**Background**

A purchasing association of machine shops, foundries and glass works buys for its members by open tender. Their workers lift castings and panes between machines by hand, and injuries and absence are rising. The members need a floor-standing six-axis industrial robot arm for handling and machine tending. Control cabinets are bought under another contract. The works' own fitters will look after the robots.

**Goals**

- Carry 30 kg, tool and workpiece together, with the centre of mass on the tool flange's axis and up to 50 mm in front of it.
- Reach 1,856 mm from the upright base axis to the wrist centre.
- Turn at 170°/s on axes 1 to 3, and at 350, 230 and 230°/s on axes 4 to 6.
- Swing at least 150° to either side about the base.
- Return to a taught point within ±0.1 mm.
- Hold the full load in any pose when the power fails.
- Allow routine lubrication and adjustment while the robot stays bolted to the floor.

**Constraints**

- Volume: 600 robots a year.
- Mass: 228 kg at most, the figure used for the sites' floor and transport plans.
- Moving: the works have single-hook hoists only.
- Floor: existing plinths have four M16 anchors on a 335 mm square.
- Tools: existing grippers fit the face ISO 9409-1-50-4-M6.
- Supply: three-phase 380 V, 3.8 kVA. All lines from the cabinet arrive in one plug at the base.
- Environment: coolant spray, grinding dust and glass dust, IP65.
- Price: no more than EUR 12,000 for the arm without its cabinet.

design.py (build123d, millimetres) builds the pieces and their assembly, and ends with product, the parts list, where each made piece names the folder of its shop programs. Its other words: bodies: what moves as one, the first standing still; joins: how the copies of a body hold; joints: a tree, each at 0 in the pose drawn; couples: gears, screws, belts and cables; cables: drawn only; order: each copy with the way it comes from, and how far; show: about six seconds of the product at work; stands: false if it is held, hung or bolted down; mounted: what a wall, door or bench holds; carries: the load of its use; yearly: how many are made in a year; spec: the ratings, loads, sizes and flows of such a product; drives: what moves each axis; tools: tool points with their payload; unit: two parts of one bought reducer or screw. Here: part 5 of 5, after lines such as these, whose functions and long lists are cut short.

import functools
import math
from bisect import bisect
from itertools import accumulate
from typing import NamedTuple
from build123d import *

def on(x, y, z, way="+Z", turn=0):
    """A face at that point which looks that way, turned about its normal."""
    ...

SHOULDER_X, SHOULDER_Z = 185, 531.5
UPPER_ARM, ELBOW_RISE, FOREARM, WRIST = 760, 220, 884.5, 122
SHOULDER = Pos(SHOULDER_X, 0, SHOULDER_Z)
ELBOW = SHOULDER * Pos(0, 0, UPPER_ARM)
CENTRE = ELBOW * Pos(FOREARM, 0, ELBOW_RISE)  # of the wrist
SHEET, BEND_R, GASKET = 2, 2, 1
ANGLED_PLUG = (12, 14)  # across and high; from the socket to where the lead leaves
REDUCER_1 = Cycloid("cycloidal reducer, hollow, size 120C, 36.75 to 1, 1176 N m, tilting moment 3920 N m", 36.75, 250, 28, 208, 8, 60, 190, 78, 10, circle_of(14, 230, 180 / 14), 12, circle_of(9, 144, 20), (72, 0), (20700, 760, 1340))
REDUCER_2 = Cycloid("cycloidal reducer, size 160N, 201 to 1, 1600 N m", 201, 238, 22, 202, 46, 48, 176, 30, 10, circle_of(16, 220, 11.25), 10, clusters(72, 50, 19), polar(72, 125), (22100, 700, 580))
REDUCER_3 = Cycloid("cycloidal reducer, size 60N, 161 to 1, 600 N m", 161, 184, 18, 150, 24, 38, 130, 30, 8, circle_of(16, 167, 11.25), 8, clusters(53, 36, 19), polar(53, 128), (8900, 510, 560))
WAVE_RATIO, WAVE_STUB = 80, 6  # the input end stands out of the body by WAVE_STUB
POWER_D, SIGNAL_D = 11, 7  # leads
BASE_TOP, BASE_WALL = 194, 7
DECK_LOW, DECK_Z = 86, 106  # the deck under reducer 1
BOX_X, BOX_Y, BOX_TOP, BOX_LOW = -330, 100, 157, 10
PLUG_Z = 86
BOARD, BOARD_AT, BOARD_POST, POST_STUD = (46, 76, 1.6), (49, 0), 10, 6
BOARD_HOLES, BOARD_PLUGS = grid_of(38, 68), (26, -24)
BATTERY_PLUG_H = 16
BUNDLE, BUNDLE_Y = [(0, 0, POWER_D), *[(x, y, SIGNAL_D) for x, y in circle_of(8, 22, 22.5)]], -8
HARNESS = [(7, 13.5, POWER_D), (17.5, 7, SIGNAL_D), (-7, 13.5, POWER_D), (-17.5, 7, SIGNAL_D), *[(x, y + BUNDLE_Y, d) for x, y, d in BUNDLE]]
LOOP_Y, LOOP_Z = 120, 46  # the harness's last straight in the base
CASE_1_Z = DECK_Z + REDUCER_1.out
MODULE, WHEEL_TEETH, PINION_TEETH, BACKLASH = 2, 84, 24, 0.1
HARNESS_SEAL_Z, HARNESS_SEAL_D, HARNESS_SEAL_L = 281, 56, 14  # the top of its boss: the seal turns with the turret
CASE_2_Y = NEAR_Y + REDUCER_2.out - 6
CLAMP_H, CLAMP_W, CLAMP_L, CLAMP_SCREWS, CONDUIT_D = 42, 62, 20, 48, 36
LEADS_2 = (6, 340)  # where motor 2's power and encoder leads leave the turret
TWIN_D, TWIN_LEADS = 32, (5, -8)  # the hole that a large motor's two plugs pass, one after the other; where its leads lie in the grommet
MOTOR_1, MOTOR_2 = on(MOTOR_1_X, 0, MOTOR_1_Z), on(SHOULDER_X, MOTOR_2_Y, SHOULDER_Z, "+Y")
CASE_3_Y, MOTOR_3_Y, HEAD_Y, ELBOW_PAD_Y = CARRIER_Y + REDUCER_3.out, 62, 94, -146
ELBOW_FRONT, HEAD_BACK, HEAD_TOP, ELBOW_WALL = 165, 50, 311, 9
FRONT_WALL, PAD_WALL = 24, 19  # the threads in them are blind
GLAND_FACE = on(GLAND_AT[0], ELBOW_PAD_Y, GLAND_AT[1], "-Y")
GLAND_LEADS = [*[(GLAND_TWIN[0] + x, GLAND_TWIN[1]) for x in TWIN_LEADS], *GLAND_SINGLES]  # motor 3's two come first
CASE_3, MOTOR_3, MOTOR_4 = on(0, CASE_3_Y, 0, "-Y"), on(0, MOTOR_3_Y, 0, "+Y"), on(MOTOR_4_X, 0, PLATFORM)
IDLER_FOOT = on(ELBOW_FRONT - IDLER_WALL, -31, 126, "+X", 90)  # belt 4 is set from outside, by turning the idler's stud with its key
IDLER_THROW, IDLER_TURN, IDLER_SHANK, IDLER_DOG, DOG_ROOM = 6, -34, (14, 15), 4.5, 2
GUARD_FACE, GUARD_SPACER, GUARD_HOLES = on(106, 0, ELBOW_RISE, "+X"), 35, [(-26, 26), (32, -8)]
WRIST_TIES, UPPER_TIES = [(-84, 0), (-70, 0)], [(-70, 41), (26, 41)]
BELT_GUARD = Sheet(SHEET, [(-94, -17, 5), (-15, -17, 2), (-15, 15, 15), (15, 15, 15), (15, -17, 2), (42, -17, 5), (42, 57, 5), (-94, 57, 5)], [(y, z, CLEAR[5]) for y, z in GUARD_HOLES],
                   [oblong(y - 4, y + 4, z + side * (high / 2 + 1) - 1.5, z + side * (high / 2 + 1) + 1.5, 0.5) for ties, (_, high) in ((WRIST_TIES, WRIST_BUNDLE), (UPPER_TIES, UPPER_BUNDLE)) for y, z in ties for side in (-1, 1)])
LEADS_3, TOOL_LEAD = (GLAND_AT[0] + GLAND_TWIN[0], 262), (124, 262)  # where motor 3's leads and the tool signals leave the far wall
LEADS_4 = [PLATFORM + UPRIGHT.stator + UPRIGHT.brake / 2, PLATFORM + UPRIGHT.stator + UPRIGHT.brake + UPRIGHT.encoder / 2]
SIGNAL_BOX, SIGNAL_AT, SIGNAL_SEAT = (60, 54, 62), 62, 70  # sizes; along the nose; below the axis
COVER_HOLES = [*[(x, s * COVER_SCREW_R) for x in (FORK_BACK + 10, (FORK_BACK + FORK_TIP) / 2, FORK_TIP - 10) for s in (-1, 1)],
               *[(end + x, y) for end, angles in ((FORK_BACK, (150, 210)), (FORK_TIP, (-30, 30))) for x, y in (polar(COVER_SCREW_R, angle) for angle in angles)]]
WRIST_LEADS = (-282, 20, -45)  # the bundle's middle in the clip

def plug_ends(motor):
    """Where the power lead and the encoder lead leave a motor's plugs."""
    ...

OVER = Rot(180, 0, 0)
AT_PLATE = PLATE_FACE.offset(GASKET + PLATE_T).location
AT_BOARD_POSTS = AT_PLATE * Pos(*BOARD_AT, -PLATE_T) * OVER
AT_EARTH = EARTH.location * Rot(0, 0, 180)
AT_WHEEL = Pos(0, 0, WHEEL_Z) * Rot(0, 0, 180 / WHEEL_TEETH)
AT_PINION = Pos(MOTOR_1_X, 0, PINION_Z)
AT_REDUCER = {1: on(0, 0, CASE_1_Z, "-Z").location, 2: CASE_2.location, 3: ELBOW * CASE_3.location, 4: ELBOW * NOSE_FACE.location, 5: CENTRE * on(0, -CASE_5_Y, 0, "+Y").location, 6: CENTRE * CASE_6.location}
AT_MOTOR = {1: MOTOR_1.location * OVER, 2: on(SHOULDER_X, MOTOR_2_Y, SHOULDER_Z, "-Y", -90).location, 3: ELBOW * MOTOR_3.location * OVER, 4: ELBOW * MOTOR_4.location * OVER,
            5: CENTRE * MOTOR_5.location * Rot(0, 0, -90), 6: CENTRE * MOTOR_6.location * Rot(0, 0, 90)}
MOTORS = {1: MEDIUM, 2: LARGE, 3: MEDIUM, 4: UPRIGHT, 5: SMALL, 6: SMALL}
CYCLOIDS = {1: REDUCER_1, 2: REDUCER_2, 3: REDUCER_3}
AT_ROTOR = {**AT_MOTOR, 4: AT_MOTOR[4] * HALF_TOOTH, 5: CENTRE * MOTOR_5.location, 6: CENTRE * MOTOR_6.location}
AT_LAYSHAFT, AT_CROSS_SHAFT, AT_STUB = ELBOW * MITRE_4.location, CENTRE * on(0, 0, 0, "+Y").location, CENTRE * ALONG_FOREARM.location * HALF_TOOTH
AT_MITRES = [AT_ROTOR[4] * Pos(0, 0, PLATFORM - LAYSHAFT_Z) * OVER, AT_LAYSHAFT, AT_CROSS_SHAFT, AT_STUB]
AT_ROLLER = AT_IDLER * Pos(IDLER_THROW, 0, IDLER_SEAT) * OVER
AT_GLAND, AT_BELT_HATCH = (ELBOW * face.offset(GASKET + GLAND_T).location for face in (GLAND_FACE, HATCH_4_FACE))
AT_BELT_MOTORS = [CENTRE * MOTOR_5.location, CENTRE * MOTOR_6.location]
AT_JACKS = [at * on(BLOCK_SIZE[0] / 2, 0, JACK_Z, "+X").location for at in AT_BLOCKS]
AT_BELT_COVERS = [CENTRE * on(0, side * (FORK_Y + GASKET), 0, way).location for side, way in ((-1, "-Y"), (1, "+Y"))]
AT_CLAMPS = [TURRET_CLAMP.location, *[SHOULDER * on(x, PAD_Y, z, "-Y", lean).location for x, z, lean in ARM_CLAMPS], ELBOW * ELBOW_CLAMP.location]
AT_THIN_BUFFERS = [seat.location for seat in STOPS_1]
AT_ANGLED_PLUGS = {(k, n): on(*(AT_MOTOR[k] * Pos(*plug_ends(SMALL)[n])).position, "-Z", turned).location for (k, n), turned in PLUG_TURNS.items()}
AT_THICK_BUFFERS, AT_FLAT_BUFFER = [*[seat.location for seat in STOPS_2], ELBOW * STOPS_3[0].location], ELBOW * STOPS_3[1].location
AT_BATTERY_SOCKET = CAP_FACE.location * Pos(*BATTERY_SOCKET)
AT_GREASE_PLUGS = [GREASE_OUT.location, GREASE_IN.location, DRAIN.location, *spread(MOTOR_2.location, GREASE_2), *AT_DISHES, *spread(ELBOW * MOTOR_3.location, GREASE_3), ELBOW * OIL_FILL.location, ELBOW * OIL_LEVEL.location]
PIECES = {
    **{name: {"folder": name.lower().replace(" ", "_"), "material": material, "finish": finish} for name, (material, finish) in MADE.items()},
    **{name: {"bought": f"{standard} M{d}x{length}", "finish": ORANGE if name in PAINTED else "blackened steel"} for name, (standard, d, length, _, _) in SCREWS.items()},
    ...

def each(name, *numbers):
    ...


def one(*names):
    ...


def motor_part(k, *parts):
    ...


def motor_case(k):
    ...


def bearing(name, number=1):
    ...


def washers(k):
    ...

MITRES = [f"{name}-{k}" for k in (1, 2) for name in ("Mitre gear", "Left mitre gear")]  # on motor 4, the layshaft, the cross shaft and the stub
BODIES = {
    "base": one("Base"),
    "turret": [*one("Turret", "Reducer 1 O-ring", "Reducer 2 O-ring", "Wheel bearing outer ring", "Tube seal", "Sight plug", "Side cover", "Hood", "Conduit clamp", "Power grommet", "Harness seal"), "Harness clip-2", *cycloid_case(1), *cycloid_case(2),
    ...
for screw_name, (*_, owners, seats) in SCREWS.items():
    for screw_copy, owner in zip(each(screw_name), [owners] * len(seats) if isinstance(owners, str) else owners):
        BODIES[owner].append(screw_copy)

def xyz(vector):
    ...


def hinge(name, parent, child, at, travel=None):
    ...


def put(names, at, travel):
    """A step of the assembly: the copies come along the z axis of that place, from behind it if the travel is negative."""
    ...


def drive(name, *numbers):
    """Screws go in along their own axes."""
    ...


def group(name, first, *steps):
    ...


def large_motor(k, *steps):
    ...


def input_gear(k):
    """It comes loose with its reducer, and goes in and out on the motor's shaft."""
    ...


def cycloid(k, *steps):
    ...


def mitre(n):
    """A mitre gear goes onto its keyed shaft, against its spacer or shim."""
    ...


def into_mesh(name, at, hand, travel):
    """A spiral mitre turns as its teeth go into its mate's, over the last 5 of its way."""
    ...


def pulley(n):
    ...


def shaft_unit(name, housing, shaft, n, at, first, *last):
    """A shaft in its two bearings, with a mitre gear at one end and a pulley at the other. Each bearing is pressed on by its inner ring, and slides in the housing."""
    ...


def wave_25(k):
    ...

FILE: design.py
def belt_drive(k):
    n, at = k - 4, AT_BELT_MOTORS[k - 5]
    return [group(f"motor {k}", motor_case(k) + motor_part(k, "rotor"), put(f"Motor plate-{n}", at, 50), drive(f"Motor {k} screw"), *pulley(n + 1)),
            put(f"@motor {k}", at, 170), drive("Motor plate screw", *range(4 * n - 3, 4 * n + 1)),
            group(f"tensioner {k}", f"Tension block-{n}", put(f"Jack nut-{n}", AT_JACKS[n - 1], 10), drive("Jack screw", n)), put(f"@tensioner {k}", at, 60), drive("Block screw", 2 * n - 1, 2 * n),
            {"put": [f"Belt {k}-1"], "in_place": "threaded"}]


def buffer(copy, at):
    return put(copy, at, 16)


def plug(*numbers, travel=20):
    return put(each("Grease plug", *numbers), AT_GREASE_PLUGS[numbers[0] - 1], travel)


UP, NEAR, FAR, AHEAD = (on(0, 0, 0, way).location for way in ("+Z", "-Y", "+Y", "+X"))
ORDER = [
    {"put": ["Base-1"]}, drive("Bonding screw"), put("Rating plate-1", NEAR, 20), put(one("Deck O-ring", "Outer deck O-ring"), UP, 110),

    cycloid(1, put("Centre wheel-1", UP, 50), drive("Wheel screw"), put(bearing("Wheel"), UP, 30)),
    group("turret", "Turret-1", *map(buffer, each("Thin buffer", 1, 2), AT_THIN_BUFFERS), put("Tube seal-1", UP, -110), put("@reducer 1", UP, -110), drive("Case 1 screw")),
    put("@turret", UP, 120), drive("Carrier 1 screw"), put("Tube O-ring-1", UP, -110), put("Cable tube-1", UP, -280), drive("Tube screw"), plug(1), put("Harness seal-1", UP, 160),
    put("Stop bar-1", FAR, 60), drive("Stop bar screw"), put("Stop cover-1", FAR, 20), drive("Stop cover screw"),
    large_motor(1, put("Pinion-1", UP, -60), put("Pinion washer-1", UP, -25), drive("Pinion screw")), put("@motor 1", UP, 280), drive("Motor 1 screw"),
    cycloid(2), put("@reducer 2", NEAR, 200), drive("Case 2 screw"), large_motor(2, *input_gear(2)), put("@motor 2", FAR, 180), drive("Motor 2 screw"),
    plug(2, travel=130), plug(3, travel=70), plug(4, 5), put("Sight plug-1", NEAR, 20), *map(buffer, each("Thick buffer", 1, 2), AT_THICK_BUFFERS), put("Power grommet-1", FAR, 20), drive("Lip screw"),
    group("upper arm", "Upper arm-1", put(each("Carrier O-ring", 1, 2), FAR, 20)), put("@upper arm", NEAR, 140), put(washers(2), NEAR, 20), drive("Carrier 2 screw"), plug(6),
    *shaft_unit("layshaft", "Cartridge-1", "Layshaft-1", 1, AT_LAYSHAFT, put("Cartridge O-ring-1", AT_LAYSHAFT, -75), put("Layshaft seal-1", AT_LAYSHAFT, -40)),
    group("motor 4", motor_case(4) + motor_part(4, "rotor"), put("Motor 4 O-ring-1", AT_MOTOR[4], 40), *mitre(1)), wave_25(4), cycloid(3), large_motor(3, *input_gear(3)),
    group("idler", "Idler stud-1", put("Idler O-ring-1", AHEAD, 20), put(bearing("Idler"), AT_ROLLER, 20), put("Roller washer-1", AT_ROLLER, 10), drive("Roller screw")),
    # The hub is pressed in with the bearing's inner ring backed by a sleeve through the nose.
    group("nose", "Nose-1", put(bearing("Nose"), AHEAD, 40), put("Nose snap ring-1", AHEAD, 25), put("Nose seal-1", AHEAD, 25), put("Forearm hub-1", AHEAD, 130)),
    group("port cap", "Port cap-1", put("Port O-ring-1", AHEAD, -15)),
    group("gland plate", "Gland plate-1", put(["Power grommet-3", *each("Signal grommet", *range(4, 11))], AT_GLAND, 15)),
    group("elbow", "Elbow housing-1", {"put": ["@idler"], "path": [[-IDLER_SHANK[1] - 0.5, 0, 0], [0, 0, 20], [0, -IDLER_FOOT.origin.Y, ELBOW_RISE - IDLER_FOOT.origin.Z - 20], [90, 0, 0]]}, put("Idler key-1", AHEAD, 20), drive("Idler screw"),
          put(each("Guard spacer", 1, 2), AHEAD, 110), {"put": ["Belt guard-1"], "path": [[0, 0, -6], [0, -200, 0]]}, drive("Guard screw"),
          put("@layshaft", AHEAD, 190), drive("Cartridge screw"), put(each("Signal grommet", 2, 3), AHEAD, -20), into_mesh("@motor 4", AT_MITRES[0], 1, 215), drive("Motor 4 screw"),
          put("@reducer 4", AHEAD, 70), drive("Case 4 screw"), {"put": ["Belt 4-1"], "in_place": "threaded"}, put("@port cap", AHEAD, 25), drive("Port screw"),
          put("Nose O-ring-1", AHEAD, 40), put("@nose", AHEAD, 50), drive("Nose screw"), drive("Hub screw"), put("Collar dowel-1", AHEAD, 15), put("Cable sleeve-1", AHEAD, 230), drive("Sleeve screw"),
          put("Signal box-1", UP, -30), drive("Signal box screw"), put("Eye bolt-1", UP, 25), put("@reducer 3", NEAR, 180), drive("Case 3 screw"), put("@motor 3", FAR, 180), drive("Motor 3 screw"),
          plug(8, 9, 10, 11), buffer("Thick buffer-3", AT_THICK_BUFFERS[2]), buffer("Flat buffer-1", AT_FLAT_BUFFER), put(["Power grommet-2", "Signal grommet-1"], FAR, 20)),
    put("@elbow", FAR, 100), put(washers(3), NEAR, 20), drive("Carrier 3 screw"), plug(7),
    # Flange sealant goes under reducers 5 and 6, the trunnion and the tool flange, and the wrist's mitres are packed with stiff grease; neither is drawn
    wave_25(5), *shaft_unit("trunnion", "Trunnion-1", "Cross shaft-1", 2, AT_CROSS_SHAFT, put(bearing("Tilt"), FAR, -35)),
    group("reducer 6", one("Wave 20 housing", "Wave 20 output", "Wave 20 input"), put("Mitre stub-1", AHEAD, -20), drive("Stub screw"), *mitre(4)),
    group("forearm", "Forearm-1", put("@reducer 5", NEAR, 80), drive("Case 5 screw"), {"put": ["Tilt housing-1"], "path": [[0, 3, 0], [150, 0, 0]]}, drive("Tilt screw"), put("Tilt seal-1", FAR, 60), put("@trunnion", FAR, 110), drive("Trunnion screw"),
          into_mesh("@reducer 6", AT_MITRES[3], -1, 105), put("Nose cap-1", AHEAD, 30), drive("Case 6 screw"), put("Tool flange-1", AHEAD, 25), drive("Flange screw"), *belt_drive(5), *belt_drive(6)),
    put("Collar O-ring-1", AHEAD, 20), put("@forearm", AHEAD, 40), drive("Collar screw"),
    # The harness is threaded, plugged, clipped and tied, and its rooms are shut.
    put(each("Small motor plug", 1, 2, 3, 4), UP, -55), put("Wrist clip-1", UP, -50), drive("Wrist clip screw"), put("Motor hatch gasket-1", UP, -20), put("Motor hatch-1", UP, -20), drive("Motor hatch screw"),
    {"put": each("Wrist tie", 1, 2) + each("Upper tie", 1, 2), "in_place": "tied"},
    put("Gland gasket-1", NEAR, 20), put("@gland plate", NEAR, 30), drive("Gland screw", 1, 2, 3, 4), put("Gland gasket-2", FAR, 20), put("Belt hatch-1", FAR, 20), drive("Gland screw", 5, 6, 7, 8),
    {"put": ["Harness clip-2"], "path": [[0, -1, 0], [0, 0, 190]]}, drive("Harness clip screw", 2), {"put": ["Harness clip-1"], "path": [[0, 0, -1], [55, -87, 0], [0, 0, -75]]}, drive("Harness clip screw", 1),
    *[step for n, at in enumerate(AT_BELT_COVERS, 1) for step in (put(f"Belt gasket-{n}", at, 30), put(f"Belt cover-{n}", at, 30), drive("Belt cover screw", *range((n - 1) * len(COVER_HOLES) + 1, n * len(COVER_HOLES) + 1)))],
    put(each("Conduit clamp", 1, 2, 3, 4), NEAR, 40), drive("Clamp screw"), put(each("Cover spacer", *range(1, 8)), NEAR, 40), put(one("Side cover", "Arm cover", "Elbow cover"), NEAR, 60),
    drive("Side cover screw"), drive("Arm cover screw"), drive("Elbow cover screw"), put(each("Hood spacer", 1, 2), UP, 60), put("Hood-1", UP, 80), drive("Hood screw"),
    group("connector plate", "Connector plate-1", put("Socket gasket-1", AT_PLATE, 20), put("Main socket-1", AT_PLATE, 30), drive("Socket screw"), put(each("Board post", 1, 2, 3, 4), AHEAD, 15), put("Battery board-1", AHEAD, 20), drive("Board screw")),
    put("Battery socket-1", UP, 15), put("Earth lug-1", AT_PLATE, 45), drive("Earth screw"), put("Connector gasket-1", AT_PLATE, 20), put("@connector plate", AT_PLATE, 50), drive("Plate screw"), put("Main plug-1", AT_PLATE, 30),
    put("Battery-1", UP, 30), drive("Battery screw"), put("Battery plug-1", UP, 15), put("Cap seal-1", UP, 40), put("Battery cap-1", UP, 50), put(each("Cap screw seal", 1, 2), UP, 10), drive("Cap screw"), put("Hatch gasket-1", UP, -20), put("Bottom cover-1", UP, -20), drive("Hatch screw"),
]


BEND = 3.2  # the radius of a cable's bends, in diameters


def laid_out(owner, at, d, *corners):
    """Points and directions of a cable that runs straight from corner to corner of a body."""
    points = [(at * Pos(*corner)).position for corner in corners]
    ways = [(b - a).normalized() for a, b in zip(points, points[1:])]
    through = [(points[0], ways[0])]
    for corner, before, after in zip(points[1:], ways, ways[1:]):
        half = math.radians(before.get_angle(after)) / 2
        run, inward = BEND * d * math.tan(half), (after - before).normalized()
        through += [(corner - before * run, before), (corner + inward * BEND * d * (1 / math.cos(half) - 1), (before + after).normalized()), (corner + after * run, after)]
    return [[owner, xyz(point), xyz(way)] for point, way in through + [(points[-1], ways[-1])]]


def cable(d, finish, *stretches):
    return {"d": d, "finish": finish, "through": [point for owner, at, *corners in stretches for point in laid_out(owner, at, d, *corners)]}


def motor_plug(k, n, frame=Pos()):
    return tuple((frame.inverse() * AT_MOTOR[k] * Pos(*plug_ends(MOTORS[k])[n])).position)


def in_clamp(n, along, across=0, out=0):
    return AT_CLAMPS[n] * Pos(across, along, CLAMP_H / 2 + out)


def in_bundle(owner, spot, bend, *corners):
    """A lead that keeps its place in a bundle, whose middle starts upright and runs from corner to corner with bends of that radius."""
    through, offset, before = [], Vector(*spot), None
    for _, point, way in laid_out(owner, Pos(), bend / BEND, *corners):
        if before and before.get_angle(Vector(way)) > 0.1:
            offset = offset.rotate(Axis((0, 0, 0), before.cross(Vector(way))), before.get_angle(Vector(way)))
        before = Vector(way)
        through.append([owner, xyz(Vector(point) + offset), way])
    return through


def from_socket(n, finish, through):
    """From the socket's insert, round the loop in the base, up the cable tube, and on through the turret."""
    x, y, d = HARNESS[n]
    loop = [[owner, point, xyz(-Vector(way))] for owner, point, way in in_bundle("base", (x, y), 51, *BASE_LOOP)[::-1]]
    (_, y, z), level = loop[0][1], BASE_LOOP[-1][2]
    return {"d": d, "finish": finish, "through": [["base", xyz((BOX_X + 10, 0.8 * y, level + 1.2 * (z - level))), [1, 0, 0]], *loop[1:], *through]}


def to_motor(n, finish, height, *corners):
    x, y, d = HARNESS[n]
    return from_socket(n, finish, laid_out("turret", Pos(), d, (x, y, SEAL_FOOT), (x, y, height), *corners))


def to_conduit(n, finish):
    corners = (0, BUNDLE_Y, SEAL_FOOT), (0, BUNDLE_Y, 362), (-62, -197, 268), (26, -197, 272), tuple(in_clamp(0, -CLAMP_L / 2).position)
    return from_socket(4 + n, finish, in_bundle("turret", BUNDLE[n][:2], 37, *corners))


def through_gland(n):
    """A lead about axis 3: from its place in the bundle at the conduit's upper end, over to the gland plate, and through it as the n-th."""
    _, place, run, high = FAN[n]
    start = [tuple((ELBOW.inverse() * in_clamp(3, along, *BUNDLE[place][:2])).position) for along in (4, run)]
    return start + [tuple(GLAND_FACE.from_local_coords((*GLAND_LEADS[n], z))) for z in (high, -PAD_WALL)]


def along_guard(back, z, end):
    """Where a lead lies in its ties: so far behind the belt guard, so far above axis 4, and as far as that y."""
    return [(GUARD_FACE.origin.X - SHEET - back, y, ELBOW_RISE + z) for y in (BELT_GUARD.corners[0][0] - 6, end)]


def to_wrist(k, n, start, *corners):
    """Through the ties on the belt guard, along axis 4, through the clip in the forearm, and by these corners to its plug."""
    y, z = (n - 0.5) * SIGNAL_D, (5.5 - k) * SIGNAL_D
    (x, across, low), plug = WRIST_LEADS, CENTRE.inverse() * AT_ANGLED_PLUGS[k, n]
    return cable(SIGNAL_D, SIGNAL if n else POWER, ("elbow", ELBOW, *start, *along_guard(SIGNAL_D + y, z, -58), (80 - y, -34, ELBOW_RISE + z), (80 - y, y, ELBOW_RISE + z), (108, y, ELBOW_RISE + z)),
                 ("forearm", CENTRE, (-420, y, z), (-400, y, z), (x - 18, across + y, low + z), (corners[0], across + y, low + z), *corners[1:],
                  *[tuple((plug * Pos(ANGLED_PLUG[1] + run, 0, ANGLED_PLUG[0] / 2)).position) for run in (15, 0)]))


POWER, SIGNAL, SEAL_FOOT = "#d9651f rubber", "black rubber", HARNESS_SEAL_Z - HARNESS_SEAL_L
CONDUIT_BOWS = (-225, -235)  # y of the conduit over axes 2 and 3: it is 5% longer than the longest way between its clamps
# Each lead of the gland plate: its sheath, its place in the bundle, how far it runs on from the clamp, and how far off the plate it bends
FAN = [(POWER, 0, 26, 46), (SIGNAL, 2, 20, 40), (SIGNAL, 6, 20, 30), (SIGNAL, 5, 18, 32), (SIGNAL, 7, 38, 40), (POWER, 8, 48, 42), (POWER, 3, 24, 38), (SIGNAL, 4, 18, 28), (POWER, 1, 32, 30)]
BASE_LOOP = [(0, 0, DECK_Z), *[(x, y, LOOP_Z) for x, y in ((0, 0), (48, -122), (146, -30), (92, LOOP_Y), (-98, LOOP_Y), (-160, 0), (-212, 0))], (-272, 0, PLUG_Z + 6), (-296, 0, PLUG_Z + 6)]  # the harness's middle, from the tube to the socket
PLUG_2, PLUG_3 = [motor_plug(2, n) for n in (0, 1)], [motor_plug(3, n, ELBOW) for n in (0, 1)]
UPPER_LEADS = [along_guard(back, UPPER_TIES[0][1] + z, end) for back, z, end in ((POWER_D / 2, -SIGNAL_D / 2, 36), (1.5 * SIGNAL_D, POWER_D / 2, 36), (SIGNAL_D / 2, POWER_D / 2, 50))]  # motor 3's two, and the tool's
LEAD_X, LEAD_Y, _ = AT_BATTERY_SOCKET.position
POLES = (("red rubber", -1.25), ("black rubber", 1.25))


def on_board(n, pole, height=4):
    return tuple((AT_BOARD_POSTS * Pos(pole, BOARD_PLUGS[n], BOARD_POST + BOARD[2] + height)).position)


def along_clamp(owner, n, along):
    return [owner, xyz(in_clamp(n, along).position), xyz(Plane(AT_CLAMPS[n]).y_dir)]


# Supply and wiring. The cabinet (3 x 380 V, 3.8 kVA, fuses, six drives, 24 V supply, two-channel stop circuit) is not part of the arm; all its lines end at the main socket.
#   Motor rails, one a drive, three phases and earth: motor 2 10 A (30 A peak) and motors 1 and 3 7 A (21 A peak) on 2.5 mm2 and the nine 40 A contacts; motors 4 to 6 1.5 A (4.5 A peak) on 0.5 mm2 and nine 10 A contacts.
#   Brake rails, 24 V, 1 A at most: each brake has its own output and release button in the cabinet, its own pair in its motor's power lead, and two of the 4 A contacts, so that one axis can be freed alone.
#   The stop button takes the drives' torque away and drops all six.
#   The controller keeps the whole cabinet, with its six drives, their losses and the 24 V supply, within 3.8 kVA.
#   Encoder rail, 5 V 1 A from the drives, with RS-485, which also reports the winding's heat: one shielded lead a motor, on 14 of the 4 A contacts.
#   Back-up rail, 3.6 V 0.2 mA: battery, the socket under its cap, battery board (fuse, diode, and a capacitor that holds for 20 minutes), the back of the main socket, and from there a pair in each encoder lead.
#   Tool rail, 24 V 2 A on two 10 A contacts, with four signals on 4 A contacts: to the signal box.
#   Earth: from the socket's frame to a screw of its own in the base. Each motor's earth core bonds the link that carries it.
#   The harness is 13 leads of torsion cable (360 degrees a metre), made up and tested with their contacts on, and has no splice. Grommets and seal are split. The shells of the four angled plugs go on after their leads
#   have passed the sleeve of axis 4; every other hole passes the plugs of its leads.
#   Axis 1: a clip above the harness seal in the turret and one under the deck of the base grip all 13 leads. The 0.7 m between them, in a braided sleeve, take the 170 degrees.
#   Nine leads, 29 mm across together, run on unbroken inside the conduit, where they aren't drawn. The conduit bows outward at axes 2 and 3, which gives it slack. It is a closed, corrugated polyurethane one for robots,
#   made for a moving radius of 60: at the ends of their ranges axis 2 bends it to 63 and axis 3 to 77, which is over five diameters of each lead in it.
#   Axis 4: two ties on the belt guard and a clip in the forearm grip the four wrist leads, and the 0.6 m between them take the 180 degrees. Beyond the clip they lie slack, and are plugged in through the motor hatch.
#   Motor 3's leads and the tool lead are tied to the guard on both sides of belt 4; motor 4's end behind it.
CABLES = [
    *[to_conduit(place, finish) for finish, place, *_ in FAN],
    {"d": CONDUIT_D, "finish": "#b9c0c8 plastic", "through": [
        along_clamp("turret", 0, -CLAMP_L / 2), along_clamp("turret", 0, 50), ["upper arm", [SHOULDER_X + 22, CONDUIT_BOWS[0], SHOULDER_Z + 5], [0.06, 0, 1]], along_clamp("upper arm", 1, -CLAMP_L), along_clamp("upper arm", 1, CLAMP_L),
        along_clamp("upper arm", 2, -CLAMP_L), along_clamp("upper arm", 2, CLAMP_L / 2), ["upper arm", [SHOULDER_X - 15, CONDUIT_BOWS[1], SHOULDER_Z + UPPER_ARM - 30], [0.4, 0, 0.9]], along_clamp("elbow", 3, -CLAMP_L / 2), along_clamp("elbow", 3, CLAMP_L / 2)]},
    to_motor(0, POWER, motor_plug(1, 0)[2], motor_plug(1, 0)),
    to_motor(1, SIGNAL, motor_plug(1, 1)[2], motor_plug(1, 1)),
    *[to_motor(2 + n, finish, LEADS_2[1], (x, 110, LEADS_2[1]), (x, PLUG_2[n][1], LEADS_2[1]), (SHOULDER_X, PLUG_2[n][1], LEADS_2[1]), PLUG_2[n])
      for n, finish, x in ((0, POWER, LEADS_2[0] + TWIN_LEADS[0]), (1, SIGNAL, LEADS_2[0] + TWIN_LEADS[1]))],
    *[cable(d, finish, ("elbow", ELBOW, *start, *UPPER_LEADS[n], (LEADS_3[0] + TWIN_LEADS[n], 72, LEADS_3[1]), (LEADS_3[0] + TWIN_LEADS[n], PLUG_3[n][1], LEADS_3[1]), (low, PLUG_3[n][1], 0), PLUG_3[n]))
      for n, d, finish, start, low in ((0, POWER_D, POWER, through_gland(0), 130), (1, SIGNAL_D, SIGNAL, through_gland(1), 105))],
    *[cable(SIGNAL_D, finish, ("elbow", ELBOW, *start, (88, -55, LEADS_4[n]), (88, 0, LEADS_4[n]), motor_plug(4, n, ELBOW)))
      for n, finish, start in ((0, POWER, through_gland(6)), (1, SIGNAL, through_gland(3)))],
    cable(SIGNAL_D, SIGNAL, ("elbow", ELBOW, *through_gland(2), *UPPER_LEADS[2], (TOOL_LEAD[0], 76, TOOL_LEAD[1]), (TOOL_LEAD[0], 135, TOOL_LEAD[1]),
                             (ELBOW_FRONT + SIGNAL_AT, 135, 118), (ELBOW_FRONT + SIGNAL_AT, SIGNAL_BOX[1] / 2, 118))),
    to_wrist(5, 0, through_gland(5), -250),
    to_wrist(5, 1, through_gland(4), -245),
    to_wrist(6, 0, through_gland(8), -213, (-213, -29, -48)),
    to_wrist(6, 1, through_gland(7), -205, (-205, -46, -48)),
    *[cable(2, finish, ("base", Pos(), (LEAD_X + pole, 12, BOX_TOP + 24), (LEAD_X + pole, LEAD_Y, BOX_TOP + 24), (LEAD_X + pole, LEAD_Y, BOX_TOP + BATTERY_PLUG_H))) for finish, pole in POLES],
    *[cable(2, finish, ("base", Pos(), (LEAD_X + pole, LEAD_Y, BOX_TOP - BASE_WALL), (LEAD_X + pole, LEAD_Y, 130), on_board(0, pole, 24), on_board(0, pole))) for finish, pole in POLES],
    *[cable(2, finish, ("base", Pos(), on_board(1, pole), on_board(1, pole, 30 + pole), (-289 + pole, 10 - pole, 54), (BOX_X + 10, 10 - pole, 54))) for finish, pole in POLES],
    cable(3, "#8fbf2a rubber", ("base", Pos(), tuple((AT_EARTH * Pos(0, -18, 3)).position), (BOX_X + 27, -63, 70), (-292, -30, 54), (-296, -10, 54), (BOX_X + 10, -10, 54))),
]

product = {
    "name": "Six-axis industrial robot, 30 kg payload, 1856 mm reach",
    "yearly": 600,
    "pieces": PIECES,
    "bodies": BODIES,
    "joins": [
        ["Rating plate-1", "Base-1", "glue"], ["Tube seal-1", "Turret-1", "press"], ["Harness seal-1", "Turret-1", "press"], ["Nose seal-1", "Nose-1", "press"],
        ["Layshaft seal-1", "Cartridge-1", "press"], ["Idler bearing inner ring-1", "Idler stud-1", "press"],
        ["Wheel bearing inner ring-1", "Centre wheel-1", "press"], ["Nose bearing inner ring-1", "Forearm hub-1", "press"], ["Tilt bearing inner ring-1", "Trunnion-1", "press"],
        ["Circlip-1", "Layshaft-1", "snap"], ["Circlip-2", "Cross shaft-1", "snap"], ["Nose snap ring-1", "Nose-1", "snap"], ["Tilt seal-1", "Forearm-1", "press"],
        *[[f"{name}-{n}", "Belt guard-1", "tie"] for name in ("Wrist tie", "Upper tie") for n in (1, 2)],
        *[[f"Carrier dowel-{k}", f"Reducer {k} carrier-1", "press"] for k in CYCLOIDS], ["Collar dowel-1", "Forearm hub-1", "press"],
        *[[f"Shaft bearing inner ring-{n}", "Layshaft-1" if n < 3 else "Cross shaft-1", "press"] for n in range(1, 5)],
        *[[f"Power grommet-{n}", wall, "press"] for n, wall in enumerate(one("Turret", "Elbow housing", "Gland plate"), 1)],
        *[[f"Signal grommet-{n}", "Elbow housing-1" if n < 4 else "Gland plate-1", "press"] for n in range(1, 11)],
    ],
    # The ranges are the controller's. The buffers of axes 1 to 3 are met one degree beyond them; the wrist has no hard stops.
    "joints": [
        hinge("axis 1", "base", "turret", Pos(0, 0, CASE_1_Z), [-170, 170]),
        hinge("axis 2", "turret", "upper arm", SHOULDER * Pos(0, CASE_2_Y, 0) * FAR, [-100, 157]),
        hinge("axis 3", "upper arm", "elbow", ELBOW * Pos(0, CASE_3_Y, 0) * FAR, [-98, 76]),
        hinge("axis 4", "elbow", "forearm", AT_REDUCER[4], [-180, 180]),
        hinge("axis 5", "forearm", "wrist", CENTRE * FAR, [-125, 125]),
        hinge("axis 6", "wrist", "flange", AT_REDUCER[6], [-720, 720]),
        hinge("centre gear", "turret", "centre gear", AT_WHEEL), hinge("rotor 1", "turret", "rotor 1", AT_PINION), hinge("rotor 2", "turret", "rotor 2", MOTOR_2.location),
        hinge("rotor 3", "elbow", "rotor 3", ELBOW * MOTOR_3.location), hinge("rotor 4", "elbow", "rotor 4", AT_MITRES[0]), hinge("layshaft", "elbow", "layshaft", AT_LAYSHAFT), hinge("input 4", "elbow", "input 4", AT_REDUCER[4]),
        hinge("idler", "elbow", "idler", AT_ROLLER * OVER),
        hinge("input 5", "forearm", "input 5", AT_REDUCER[5]), hinge("rotor 5", "forearm", "rotor 5", AT_ROTOR[5] * OVER), hinge("rotor 6", "forearm", "rotor 6", AT_ROTOR[6]),
        hinge("cross shaft", "wrist", "cross shaft", AT_CROSS_SHAFT), hinge("input 6", "wrist", "input 6", AT_STUB),
    ],
    "couples": [
        {"follows": "centre gear", "drive": "axis 1", "ratio": -REDUCER_1.ratio, "between": one("Reducer 1 input", "Reducer 1 carrier"), "unit": True},
        {"follows": "rotor 1", "drive": "centre gear", "ratio": -WHEEL_TEETH / PINION_TEETH, "between": one("Pinion", "Centre wheel")},
        {"follows": "rotor 2", "drive": "axis 2", "ratio": REDUCER_2.ratio, "between": one("Reducer 2 input", "Reducer 2 carrier"), "unit": True},
        {"follows": "rotor 3", "drive": "axis 3", "ratio": -REDUCER_3.ratio, "between": one("Reducer 3 input", "Reducer 3 carrier"), "unit": True},
        {"follows": "input 4", "drive": "axis 4", "ratio": -WAVE_RATIO, "between": one("Wave 25 input", "Wave 25 output"), "unit": True},
        {"follows": "layshaft", "drive": "input 4", "between": one("Shaft pulley", "Reducer pulley"), "belt": "Belt 4-1"},
        {"follows": "idler", "drive": "layshaft", "between": one("Idler bearing outer ring", "Shaft pulley"), "belt": "Belt 4-1", "crossed": True},
        {"follows": "rotor 4", "drive": "layshaft", "ratio": -1, "between": MITRES[:2]},
        {"follows": "input 5", "drive": "axis 5", "ratio": -WAVE_RATIO, "between": ["Wave 25 input-2", "Wave 25 output-2"], "unit": True},
        {"follows": "rotor 5", "drive": "input 5", "between": ["Shaft pulley-2", "Reducer pulley-2"], "belt": "Belt 5-1"},
        {"follows": "input 6", "drive": "axis 6", "ratio": -WAVE_RATIO, "between": one("Wave 20 input", "Wave 20 output"), "unit": True},
        {"follows": "cross shaft", "drive": "input 6", "ratio": -1, "between": MITRES[2:]},
        # Belt 6 passes axis 5, so rotor 6 also turns once with each turn of that axis; a couple has one drive
        {"follows": "rotor 6", "drive": "cross shaft", "between": each("Shaft pulley", 3, 4), "belt": "Belt 6-1"},
    ],
    # Rated: the lesser of the reducer's rating and motor torque x ratio x efficiency (0.85 cycloidal, 0.7 strain wave).
    "drives": [
        {"joint": f"axis {k}", "by": motor_part(k, "stator", "rotor"), "rated": rated, "peak": peak, "speed": speed, "brake": True, **({"with": "axis 5"} if k == 6 else {})}
        for k, rated, peak, speed in ((1, 690, 2050, 170), (2, 1600, 3060, 170), (3, 600, 1500, 170), (4, 63, 137, 350), (5, 63, 137, 230), (6, 34, 74, 230))
    ],
    "tools": [{"on": "Tool flange-1", "at": xyz((CENTRE * Pos(WRIST, 0, 0)).position), "payload_kg": 30}],
    "cables": CABLES,
    "order": ORDER,
    "show": [
        {"move": {"axis 1": -60, "axis 2": 40, "axis 3": 5, "axis 5": 45}, "seconds": 1.4},
        {"move": {"axis 1": 0, "axis 2": -10, "axis 3": -10, "axis 4": 120, "axis 5": -70, "axis 6": 180}, "seconds": 1.6},
        {"move": {"axis 1": 115, "axis 2": 45, "axis 3": -5, "axis 4": 0, "axis 5": 60, "axis 6": -180}, "seconds": 1.8},
        {"move": {"axis 1": 0, "axis 2": 0, "axis 3": 0, "axis 4": 0, "axis 5": 0, "axis 6": 0}, "seconds": 1.6},
    ],
    "carries": [{"on": ["Tool flange-1"], "newtons": 300}],
    "stands": False,
    "mounted": ["Base-1"],
    "spec": {"grams": 228000, "ip": 65, "volts": 380, "watts": 3800, "mates": [["Tool flange-1", "PCD 50"]],
             "loads": [{"on": "Eye bolt-1", "newtons": 2500, "way": [0, 0, 1]}]},  # the whole robot on the hoist
}
